Subject: Swinging-blade head for petrol brushcutters

We supply landscapers and parks crews. In dense grass, weeds and soft brambles their line wears away too fast, and a rigid steel blade is too harsh near kerbs and walls. We would like a cutting head with swinging blades that takes the place of the line head under the same guard. We expect to sell 4,000 heads a year, and spare blades besides. It is a middle-priced product: the price matters, but it must last.

The spindle runs at up to 10,000 rpm and gives up to 2 N·m. Its drive flange is 50 mm across, with a centring spigot 25.4 mm in diameter and 2 mm high; on some machines the spigot is 20 mm. The spindle is M10 x 1.25 left-hand and ends 20 mm below the flange face. Its nut is 19 mm across flats and is tightened with a socket. Apart from that nut, whatever is needed to fit either spigot must come with the head.

The head should cut at least 240 mm wide and stay within a 320 mm circle under the guard. It should weigh no more than 500 g, fitting parts included.

A blade that hits a stone must give way by at least 80° to either side of straight out, then return by itself. It must not strike sparks. Blades and their pivots must hold twice the pull they see at full speed.

The head skims the ground, so the spindle nut and every other fastening must stay inside its underside. It works in wet soil and grit, and nobody will oil it. Users must be able to change worn blades with one common hand tool.

## Design

**What full speed does to a blade**

At 10,000 rpm the head turns at 1,047 rad/s, and centrifugal force outweighs everything else. A blade of about 9.7 g, with its centre of mass 77.5 mm from the spindle, pulls 0.0097 × 0.0775 × 1,047² = 0.82 kN on its pivot. The brief doubles that to 1.64 kN. The pivot's own mass adds about 0.47 kN, so its seat must hold 2 × (0.82 + 0.47) = 2.6 kN.

This force also does useful work. It swings the blades out and brings them back after a blow, so no spring is needed.

**How far the blades reach**

A head that filled the 320 mm circle would need blades 118 mm long from pivot to tip. At the same width, each would pull about 1.1 kN. I stop at about 95 mm, which gives a cutting circle of about 273 mm and leaves 23 mm to the limit all round.

**Three blades between two flanges**

Blades hung below a plain disc would put their fastenings against the ground and hold each pivot at one end only. I put them in slots in the rim of one thick disc. The flanges above and below stop a blade from lifting or drooping.

To fold flat both ways, each blade needs a slot that spans about 113° of the rim. Four such slots don't fit in a circle. Three leave a narrow web between neighbours, which ties the flanges together out to the rim. Two blades would fit, but would strike 333 times a second where three strike 500.

**Sizing the disc from the spindle outwards**

The spindle nut sits in a recess 46 mm across, which leaves 8 mm of finger room round a 30 mm clamp washer. Outside the recess come 3.5 mm of wall, 0.7 mm of clearance and the blade's 14.3 mm root radius. That puts the pivots at a radius of 41.5 mm. Half of an 11 mm pin hole and 5.5 mm of metal bring the disc to 105 mm in diameter.

In height, the spigot seat is 3 mm deep, so a 2 mm spigot can't bottom and the disc clamps on the flange face. Below it are a 6 mm web and the 2.5 mm washer, which leave 8.5 mm of spindle for the nut. The disc is 24 mm thick, so the spindle ends 4 mm inside it. At an assumed 10 kN of clamp force, friction on the flange carries about 0.15 × 10 kN × 13 mm = 19.5 N·m against the 2 N·m needed. No drive key is required.

The recess widens to 68 mm at its mouth. This saves about 27 g and lets the loose fitting parts travel inside.

**Blades that bend**

Steel blades would spark. I choose unfilled polyamide 6, which bends and wears on stones. The blade is 4 mm thick in a 4.5 mm slot, and its eye is 11.3 mm on a 10.9 mm pin. This play allows for moulding scatter and swelling in the wet, and the pivot runs dry.

At 1.64 kN the eye carries 1,640 / (10.9 × 4) = 38 MPa in bearing. A plain 6 mm bolt would raise that to 68 MPa, above the roughly 45 MPa at which conditioned polyamide 6 yields. The pin narrows over the lowest 0.5 mm of the slot, so a blade that lies on the lower flange sees up to 43 MPa, close to that limit.

The edges are scalloped and bevelled down to a 0.8 mm land. Both edges and both faces are alike, so the blade can be turned over and can't be fitted wrongly.

**A stop for the folded blade**

At 89° from radial, the straight flank of the root lies along the slot's floor. About 18 mm of flank takes the blow, where a corner would dent. The floor is therefore a shallow vee, with a dip that clears the round heel.

**A pin that doesn't pinch**

A bolt clamped through both flanges would draw the slot shut on the blade. Threads cut in the aluminium would wear with each change of blades. I use a pin with a smooth journal, a 90° cone and an M6 stud. The cone seats in the lower flange and a lock nut below clamps that flange alone. The upper flange only guides the pin, with 0.1 mm of play. As the pin goes in, its cone also draws the hidden eye into line.

Tightening to 8 N·m should give about 5 kN of clamp force, an estimate still to be tested. Ignoring friction, a sideways pull must equal the clamp force before it lifts a 90° cone, so 2.6 kN leaves a good margin. The swinging blade drags on the pin with about 0.3 × 820 N × 5.45 mm = 1.3 N·m, which friction in the tightened joint must resist.

Each nut sits in a hexagonal pocket that keeps it from turning. One 6 mm hex key then does the job from above, while a finger holds the nut up until its thread catches.

**Making 4,000 heads a year**

The body is 6061-T6 aluminium, turned from bar in two chuckings. A die casting would need three side slides for the slots, would still need its seat and holes machined, and anodises poorly. A side cutter makes the slots. Guides and cone seats are cut in line in one set-up, which also keeps the pivots evenly placed for balance. The body is then deburred and anodised red.

The blades are injection moulded, parted in their middle plane and conditioned in warm water. The gate is at the heel, so the melt meets again on the tip side of the eye, which the pin doesn't load. The pins are cold headed with their sockets, thread rolled, hardened to class 10.9 and zinc plated.

The DIN 985 M6 lock nuts, the ISO 7093-1 M10 clamp washer and a 25.4 x 20 x 2 mm reducing ring for the smaller spigot are bought.

**Putting it together**

Lock nuts go into the pockets of the body, which rests on a nest. Blades are sorted into sets by mass, because a difference of 0.1 g gives 0.0001 × 0.0775 × 1,047² = 8.5 N of turning force. Each blade slides in from the rim, and its pin is dropped through and tightened. Every blade is checked for free swing. The washer and ring are packed in the recess.

**Check against the brief**

- **Cutting width and guard:** met, at about 273 mm.
- **Mass:** met, at about 453 g, or 468 g with washer and ring.
- **Both spigots, spindle and torque:** met, with the ring for 20 mm spigots.
- **Twice the running pull:** missed by a soaked blade on these figures, and still to be tested. The pin's seat has margin, but the eye's 43 MPa lies close to the blade's yield, and a soaked blade is softer. A torn eye would throw the blade, so before release the blade must be made thinner beyond its root, and shorter too if need be, until the eye's stress at twice the pull stays below the yield measured on soaked blades. That costs wear life, and perhaps some of the 33 mm of spare cutting width. The model doesn't yet have this lighter blade.
- **Giving way by 80°:** met, at 89° either way while the neighbours stand out, but missed when two fold toward each other, because they touch at about 77° each. The blades must become shorter and slimmer toward the tip, with stops nearer 80°, until both fold that far. None of this is drawn yet.
- **Return after a blow:** to be tested. Folding against centrifugal force absorbs about 16 J. A tip stopped dead at full speed may swing back with an estimated 24 J, and the rest bends the blade and may spoil it. The root's stress there must be worked out, and the root strengthened if it yields.
- **No sparks from the blades:** met by the material.
- **Fastenings inside the underside:** met. Below the washer the recess leaves 15 - 2.5 = 12.5 mm for a spindle nut of some 8 to 10 mm. The lock nuts lie 1.6 mm inside and the stud tips 1.1 mm. Tolerances at their worst bring a tip about 0.5 mm lower, which still leaves it 1.1 - 0.5 = 0.6 mm inside. With a lower flange 1 mm thinner, that tip would stand about 0.4 mm out. There it would wear, and could strike sparks.
- **Wet, grit and no oil:** pivot wear is to be tested, and so is the blades' wear against the line's. Grit wears the underside too: losing 0.6 mm could bare a stud tip, so if tests show that, the lower flange must be thicker.
- **One hand tool:** met with a 6 mm key if the guard leaves about 38 mm above the disc, so that its short arm can enter the socket. If not, the head must come off first, with a second tool. Access under each machine's guard is to be tested, and the buyer has yet to give that height.
- **Middle price:** not costed. It must be priced at 4,000 a year.

design.py (build123d, millimetres) builds the pieces and their assembly, and ends with product, the parts list, where each made piece names the folder of its shop programs. Its other words: bodies: what moves as one, the first standing still; joints: a tree, each at 0 in the pose drawn; after: joints that move first; holds_by: the pair that keeps a setting, or hand, or load; loose: taken away before the rest moves; stops: copies that meet at the end of a range; order: each copy with the way it comes from, and how far; show: about six seconds of the product at work; stands: false if it is held, hung or bolted down; mounted: what a wall, door or bench holds; spins: how it spins; part_of: the larger machine; yearly: how many are made in a year; spec: the ratings, loads, sizes and flows of such a product; tolerances: datums, sizes and fits that matter, by piece.

FILE: design.py
"""Brushcutter head: a slotted aluminium disc, three swinging polyamide blades, and their pivot pins with lock nuts."""
from math import cos, radians, tan

from build123d import *

# Body
BODY_D = 105
UPPER_FLANGE, SLOT_H, LOWER_FLANGE = 7, 4.5, 12.5
BODY_H = LOWER_FLANGE + SLOT_H + UPPER_FLANGE
BLADE_Z = LOWER_FLANGE + SLOT_H / 2
RIM_BREAK = 0.8
SKID_CHAMFER = 3  # round the underside, which skims the ground
ARBOR_D, ARBOR_DEPTH = 25.4, 3  # seat for the 1 inch spigot of the gearbox's drive flange
ARBOR_Z = BODY_H - ARBOR_DEPTH
ARBOR_CORNER = 0.5
BORE_D = 17.5  # clears the spindle; the clamp washer spans it
BORE_BREAK = 0.3
RECESS_D, RECESS_DEPTH = 46, 15  # shields clamp washer and spindle nut, and takes a 19 mm socket spanner
RECESS_MOUTH, RECESS_CORNER = 11, 1
FOLD_STOP = 89  # from radial: here the flank of a blade's root lies flat on the slot's floor
HEEL_FLOOR, SLOT_CUTTER_D = 26.5, 100  # from the axis: the side cutter's dip in the floor, which clears the blade's heel
WEB_ROUND = 2  # where the floor meets the rim

# Pivots
BLADES = 3
PIN_CIRCLE_R = 41.5
PIN_ANGLES = [-90 + k * 360 / BLADES for k in range(BLADES)]
GUIDE_D, GUIDE_BREAK = 11, 0.3  # reamed; guides the pin in the upper flange
CONE_SEAT_D, STUD_HOLE_D = 10.4, 6.4  # a 90 degree seat in the lower flange, cut in line with the guide
POCKET_AF, POCKET_DEPTH, POCKET_CORNER = 10.4, 7.6, 1.6  # sinks the lock nut, keeps it from turning, and holds it off the thread's run-out

# Pivot pin: its cone leads it into the blade's eye, then seats in the lower flange and takes the pull there.
# The nut clamps that flange alone, so tightening can't close the slot on the blade
PIN_D = GUIDE_D - 0.1
PIN_PROUD = 0.3
PIN_H = SLOT_H + UPPER_FLANGE + PIN_PROUD  # from the mouth of the seat
PIN_ROUND = 1.5
SOCKET_AF = 6.08  # 6.02 to 6.14 as in ISO 4762, for a 6 mm key to ISO 2936; tightened to 8 N m
SOCKET_DEPTH = 4
SOCKET_MOUTH_D, SOCKET_MOUTH_DEPTH = 7.4, 0.4
THREAD_D, THREAD_PITCH = 6, 1  # M6
NECK_D, NECK_L = THREAD_D - 0.65 * THREAD_PITCH, 4.1  # the blank, down to the full thread: 1.5 pitches of run-out under the cone
STUD_L, TIP_BREAK = LOWER_FLANGE - 1.1, 0.6  # passes the nut's insert and ends inside the underside, even with tolerances at their worst
CONE_TOP, CONE_FOOT = (PIN_D - CONE_SEAT_D) / 2, (NECK_D - CONE_SEAT_D) / 2
PIN_BLEND = 0.5  # at both ends of the cone

# Lock nut, DIN 985 M6
NUT_AF, NUT_CORNERS, NUT_BEVEL = 10, 11.5, 0.4
NUT_H, NUT_THREAD_L = 6, 4

# Fitting kit (outside, bore, thickness). It is supplied loose, and goes on only with the machine's spindle nut
WASHER = (30, 10.5, 2.5)  # ISO 7093: spans the bore, between the recess floor and the nut of an M10 x 1.25 left-hand spindle
RING = (ARBOR_D, 20, 2)  # fills the arbor seat on machines with a 20 mm spigot

# Blade: x runs from the eye to the tip; both edges and both faces are alike
BLADE_T = SLOT_H - 0.5  # the play outlasts moulding scatter and swelling in the wet
EDGE_LAND = 0.8
EYE_D = 11.3
ROOT_R, ROOT_L, ROOT_BEVEL = 14.3, 30.5, 1
ROOT_TAPER = 1.5  # degrees a side
TOOTH_X, TOOTH_PITCH = 50, 19
TOOTH_Y = (13, 12.2, 11.4)  # half widths over the teeth, before they are rounded
TOOTH_ROUND = 3.5
SCALLOP_R = 13.5
BEVEL_W, BEVEL_RUN_OUT = 6, 4  # the cutting bevel's width, and how far it runs out into the root
BEVEL_CROWN = (0.4, 1.4)  # share of the bevel's width, and its height there
LOBE, LOBE_ON_FACE, LOBE_ROUND = (96, 7.5), (93.5, 4), 1.5  # a corner of the tip, at the edge and on the face
NOTCH_X, NOTCH_DRAFT = 93.5, 0.5  # the hollow between the two lobes

WASHER_PACKED, RING_PACKED = Pos(0, -15, 0), Pos(0, 13, 0)  # as sold, the kit lies side by side in the mouth of the recess
FOLDS = (82.5, 86, 87.5)  # how far each blade lies folded from radial


def corners(section, *places):
    """The corners of a turned section, each given by its diameter and height."""
    return [section.vertices().sort_by_distance((d / 2, z))[0] for d, z in places]


def slot_floor(y):
    """The point of a slot's floor that lies y to the side of the pivot, with the pivot on the x axis."""
    lean = radians(90 + ROOT_TAPER - FOLD_STOP)  # each half of the floor runs along the flank of the folded blade
    return Vector(PIN_CIRCLE_R - ROOT_R / cos(lean) + abs(y) * tan(lean), y)


def make_core():
    """What the three slots leave between the flanges: the hub, with a web between each two slots."""
    r = BODY_D / 2
    with BuildSketch() as core:
        Circle(r)
        with PolarLocations(0, BLADES, PIN_ANGLES[0]):
            Polygon(slot_floor(r), slot_floor(0), slot_floor(-r), (BODY_D, -r), (BODY_D, r), align=None, mode=Mode.SUBTRACT)
        with PolarLocations(HEEL_FLOOR + SLOT_CUTTER_D / 2, BLADES, PIN_ANGLES[0]):
            Circle(SLOT_CUTTER_D / 2, mode=Mode.SUBTRACT)
        fillet(core.vertices().sort_by_distance((0, 0))[-2 * BLADES:], WEB_ROUND)
    return core.sketch


def make_body():
    core = make_core()
    with BuildPart() as body:
        with BuildSketch(Plane.XZ) as section:
            Polygon((RECESS_D / 2 + RECESS_MOUTH, 0), (BODY_D / 2, 0), (BODY_D / 2, BODY_H), (ARBOR_D / 2, BODY_H),
                    (ARBOR_D / 2, ARBOR_Z), (BORE_D / 2, ARBOR_Z), (BORE_D / 2, RECESS_DEPTH),
                    (RECESS_D / 2, RECESS_DEPTH), (RECESS_D / 2, RECESS_MOUTH), align=None)
            chamfer(corners(section, (BODY_D, BODY_H)), RIM_BREAK)
            chamfer(corners(section, (BODY_D, 0)), SKID_CHAMFER)
            chamfer(corners(section, (ARBOR_D, BODY_H), (BORE_D, ARBOR_Z), (BORE_D, RECESS_DEPTH)), BORE_BREAK)
            fillet(corners(section, (ARBOR_D, ARBOR_Z)), ARBOR_CORNER)
            fillet(corners(section, (RECESS_D, RECESS_DEPTH)), RECESS_CORNER)
        revolve(axis=Axis.Z)
        # Blade slots
        with BuildSketch(Plane.XY.offset(LOWER_FLANGE)):
            Circle(BODY_D)
            add(core, mode=Mode.SUBTRACT)
        extrude(amount=SLOT_H, mode=Mode.SUBTRACT)
        # Guides and cone seats
        with Locations((0, 0, BODY_H)), PolarLocations(PIN_CIRCLE_R, BLADES, PIN_ANGLES[0]):
            CounterSinkHole(GUIDE_D / 2, GUIDE_D / 2 + GUIDE_BREAK, BODY_H - BLADE_Z, counter_sink_angle=90)
        with Locations((0, 0, LOWER_FLANGE)), PolarLocations(PIN_CIRCLE_R, BLADES, PIN_ANGLES[0]):
            CounterSinkHole(STUD_HOLE_D / 2, CONE_SEAT_D / 2, LOWER_FLANGE, counter_sink_angle=90)
        # Nut pockets
        with BuildSketch() as pockets:
            with PolarLocations(PIN_CIRCLE_R, BLADES, PIN_ANGLES[0]):
                RegularPolygon(POCKET_AF / 2, 6, major_radius=False, rotation=30)
            fillet(pockets.vertices(), POCKET_CORNER)
        extrude(amount=POCKET_DEPTH, mode=Mode.SUBTRACT)
    return body.part


def blade_outline(share, z):
    """The blade's outline at height z, a share of the way up its bevel: 0 at the edge, 1 on the face."""
    root_r = ROOT_R - share * ROOT_BEVEL
    teeth = [(TOOTH_X + k * TOOTH_PITCH, y - share * BEVEL_W) for k, y in enumerate(TOOTH_Y)]
    lobe = Vector(LOBE) * (1 - share) + Vector(LOBE_ON_FACE) * share
    with BuildSketch(Plane.XY.offset(z)) as outline:
        with BuildLine():
            heel = CenterArc((0, 0), root_r, 270 + ROOT_TAPER, -180 - 2 * ROOT_TAPER)
            flank = PolarLine(heel @ 1, ROOT_L - share * BEVEL_RUN_OUT, -ROOT_TAPER)
            peaks = [flank @ 1, *teeth, lobe]
            scallops = [RadiusArc(a, b, -SCALLOP_R - share * BEVEL_W) for a, b in zip(peaks, peaks[1:])]
            mirror([flank, *scallops], Plane.XZ)
            ThreePointArc(lobe, (NOTCH_X - share * NOTCH_DRAFT, 0), (lobe.X, -lobe.Y))
        make_face()
        fillet(outline.vertices().group_by(Axis.X)[-1], LOBE_ROUND)
        fillet(outline.vertices().filter_by_position(Axis.X, ROOT_L / 2, teeth[-1][0] + 0.1), TOOTH_ROUND)
    return outline.sketch


def make_blade():
    sections = [blade_outline(0, EDGE_LAND / 2), blade_outline(*BEVEL_CROWN), blade_outline(1, BLADE_T / 2)]
    with BuildPart() as blade:
        loft(sections)
        mirror(about=Plane.XY)  # the underside is like the top, so that a blade can be turned over
        extrude(sections[0], amount=EDGE_LAND, dir=(0, 0, -1))
        Hole(EYE_D / 2)
    return blade.part


def make_pivot_pin():
    """A shoulder screw with a 90 degree cone for its shoulder; its origin lies in the mouth of the seat."""
    with BuildPart() as pin:
        with BuildSketch(Plane.XZ) as section:
            Polygon((0, -STUD_L), (THREAD_D / 2 - TIP_BREAK, -STUD_L), (THREAD_D / 2, TIP_BREAK - STUD_L),
                    (THREAD_D / 2, -NECK_L), (NECK_D / 2, -NECK_L), (NECK_D / 2, CONE_FOOT),
                    (PIN_D / 2, CONE_TOP), (PIN_D / 2, PIN_H), (SOCKET_MOUTH_D / 2, PIN_H),
                    (SOCKET_AF / 2, PIN_H - SOCKET_MOUTH_DEPTH), (0, PIN_H - SOCKET_MOUTH_DEPTH), align=None)
            fillet(corners(section, (PIN_D, PIN_H)), PIN_ROUND)
            fillet(corners(section, (PIN_D, CONE_TOP), (NECK_D, CONE_FOOT)), PIN_BLEND)
        revolve(axis=Axis.Z)
        with BuildSketch(Plane.XY.offset(PIN_H)):
            RegularPolygon(SOCKET_AF / 2, 6, major_radius=False)
        extrude(amount=-SOCKET_DEPTH, mode=Mode.SUBTRACT)
    return pin.part


def make_lock_nut():
    """It stands on its bearing face, with the nylon insert on top."""
    with BuildPart() as nut:
        with BuildSketch(Plane.XZ) as section:
            Polygon((THREAD_D / 2, 0), (NUT_AF / 2, 0), (NUT_CORNERS / 2, NUT_BEVEL), (NUT_CORNERS / 2, NUT_THREAD_L),
                    (NUT_AF / 2 - NUT_BEVEL, NUT_THREAD_L + NUT_BEVEL), (NUT_AF / 2 - NUT_BEVEL, NUT_H), (THREAD_D / 2, NUT_H), align=None)
            fillet(corners(section, (NUT_AF, NUT_H)), NUT_BEVEL)
        revolve(axis=Axis.Z)
        with BuildSketch():
            RegularPolygon(NUT_AF / 2, 6, major_radius=False, rotation=30)
        extrude(amount=NUT_H, mode=Mode.INTERSECT)
    return nut.part


def make_washer(outside, bore, thickness):
    with BuildPart() as washer:
        with BuildSketch():
            Circle(outside / 2)
            Circle(bore / 2, mode=Mode.SUBTRACT)
        extrude(amount=thickness)
    return washer.part


PIVOTS = [Rot(0, 0, angle) * Pos(PIN_CIRCLE_R, 0, 0) for angle in PIN_ANGLES]

if __name__ == "__main__":
    body, blade, pin, nut = make_body(), make_blade(), make_pivot_pin(), make_lock_nut()
    washer, ring = make_washer(*WASHER), make_washer(*RING)
    assembly = Compound(children=[
        Location() * body,  # Body-1
        *[pivot * Pos(0, 0, BLADE_Z) * Rot(0, 0, fold) * blade for pivot, fold in zip(PIVOTS, FOLDS)],  # Blade
        *[pivot * Pos(0, 0, LOWER_FLANGE) * pin for pivot in PIVOTS],  # Pivot pin
        *[pivot * Pos(0, 0, POCKET_DEPTH) * Rot(180, 0, 0) * nut for pivot in PIVOTS],  # Lock nut
        WASHER_PACKED * washer,  # Clamp washer-1
        RING_PACKED * ring,  # Reducing ring-1
    ])

BLADE_NAMES = [f"Blade-{k + 1}" for k in range(BLADES)]
PIN_NAMES = [f"Pivot pin-{k + 1}" for k in range(BLADES)]
NUT_NAMES = [f"Lock nut-{k + 1}" for k in range(BLADES)]
KIT = {"Clamp washer": WASHER_PACKED, "Reducing ring": RING_PACKED}
SWINGS = [f"swing {k + 1}" for k in range(BLADES)]
RADIAL = {swing: -fold for swing, fold in zip(SWINGS, FOLDS)}
RATED_RPM = 10000
BLADE_PULL, PIN_PULL = 1100, 470  # newtons at that speed: rated for a blade (its own mass pulls 820), and a pin's own


def point(place, x=0, y=0, z=0):
    return list((place * Pos(x, y, z)).position)


product = {
    "name": "Brushcutter head with three swinging blades",
    "yearly": 4000,
    "part_of": "petrol brushcutter",  # the spindle, its drive flange and its nut are the machine's
    "stands": False,
    "mounted": ["Body-1"],  # clamped on the spindle by its nut and the clamp washer, and turns with it
    "pieces": {
        "Body": {"folder": "body", "material": "aluminium 6061-T6", "finish": "#a82024 anodised aluminium"},
        "Blade": {"folder": "blade", "material": "PA6", "finish": "#8b989c plastic"},  # unfilled: it bends and wears on stones
        "Pivot pin": {"folder": "pivot_pin", "material": "bolt steel 23MnB4", "finish": "zinc steel",
                      "threads": [{"male": True, "d": THREAD_D, "pitch": THREAD_PITCH, "from": [0, 0, -NECK_L], "to": [0, 0, -STUD_L]}]},
        # The nuts are renewed with the blades
        "Lock nut": {"bought": "nylon-insert lock nut DIN 985 M6, class 8, zinc plated", "material": "steel", "finish": "zinc steel", "grams": 2.4,
                     "threads": [{"male": False, "d": THREAD_D, "pitch": THREAD_PITCH, "from": [0, 0, 0], "to": [0, 0, NUT_THREAD_L]}]},
        "Clamp washer": {"bought": "large washer ISO 7093-1 M10, 300 HV, zinc plated", "material": "steel", "finish": "zinc steel", "grams": 12},
        "Reducing ring": {"bought": "blade reducing ring 25.4 x 20 x 2, zinc plated", "material": "steel", "finish": "zinc steel", "grams": 3},
    },
    "bodies": {"head": ["Body-1", *PIN_NAMES, *NUT_NAMES], **{f"blade {k + 1}": [name] for k, name in enumerate(BLADE_NAMES)},
               **{name: [f"{name}-1"] for name in KIT}},
    # A blade folds right back only if the one behind it isn't folded toward it
    # Centrifugal force holds it out and returns it; at rest nothing holds it
    "joints": [*[{"name": SWINGS[k], "type": "hinge", "on": "head", "moves": f"blade {k + 1}", "at": point(PIVOTS[k], z=BLADE_Z),
                  "axis": [0, 0, 1], "range": [-FOLD_STOP - FOLDS[k], FOLD_STOP - FOLDS[k]],
                  "after": {SWINGS[k - 1]: -FOLDS[k - 1]}, "holds_by": "load"} for k in range(BLADES)],
               # The kit is unpacked before the head is mounted
               *[{"name": f"unpack {name.lower()}", "type": "slide", "on": "head", "moves": name, "at": point(place),
                  "axis": [0, 0, -1], "range": [0, 10], "loose": True} for name, place in KIT.items()]],
    "stops": [{"joint": swing, "at": end - fold, "between": [name, "Body-1"]}
              for swing, name, fold in zip(SWINGS, BLADE_NAMES, FOLDS) for end in (-FOLD_STOP, FOLD_STOP)],
    "spins": {"axis": [0, 0, 1], "at": [0, 0, 0]},
    "order": [
        {"put": ["Body-1"]},
        {"put": NUT_NAMES, "from": [0, 0, -1], "travel": 10},
        *[{"put": [name], "from": point(Rot(0, 0, angle), 1), "travel": 40} for name, angle in zip(BLADE_NAMES, PIN_ANGLES)],
        {"put": PIN_NAMES, "from": [0, 0, 1], "travel": 25},
        {"put": [f"{name}-1" for name in KIT], "from": [0, 0, -1], "travel": 10},
    ],
    "show": [
        {"move": {"spin": 240, **RADIAL}, "seconds": 1.5},
        {"move": {"spin": 960}, "seconds": 2, "steady": True},
        {"move": {"spin": 1140, SWINGS[0]: -FOLDS[0] - 75}, "seconds": 0.5, "steady": True},
        {"move": {"spin": 1320, **RADIAL}, "seconds": 0.5, "steady": True},
        {"move": {"spin": 1800}, "seconds": 1.5, "steady": True},
    ],
    "spec": {
        "use": "garden machine, outdoor", "rpm": RATED_RPM, "grams": 468,
        "mates": [["Body-1", f"bore {ARBOR_D}"]],
        "loads": [*[{"on": name, "newtons": BLADE_PULL + PIN_PULL, "way": point(Rot(0, 0, angle), 1), "at": point(p, z=BLADE_Z)}
                    for name, p, angle in zip(PIN_NAMES, PIVOTS, PIN_ANGLES)],
                  *[{"on": name, "newtons": BLADE_PULL, "way": point(Rot(0, 0, angle + fold), 1), "at": point(p * Rot(0, 0, fold), ROOT_L, 0, BLADE_Z)}
                    for name, p, angle, fold in zip(BLADE_NAMES, PIVOTS, PIN_ANGLES, FOLDS)]],
    },
    # The top face seats on the drive flange, and the arbor seat centres the head
    "tolerances": {"Body": {"general": "ISO 2768-mK", "datums": [[ARBOR_D / 2 + 5, 0, BODY_H], [ARBOR_D / 2, 0, BODY_H - ARBOR_DEPTH / 2]],
                            "features": [{"at": [ARBOR_D / 2, 0, BODY_H - ARBOR_DEPTH / 2], "size": [0, 0.1]},
                                         *[{"at": point(p, z=BODY_H - UPPER_FLANGE / 2), "d": GUIDE_D, "size": "H7", "position": 0.1} for p in PIVOTS]]},
                   "Pivot pin": {"features": [{"at": [PIN_D / 2, 0, PIN_H / 2], "size": [-0.04, 0.04]}]}},
}
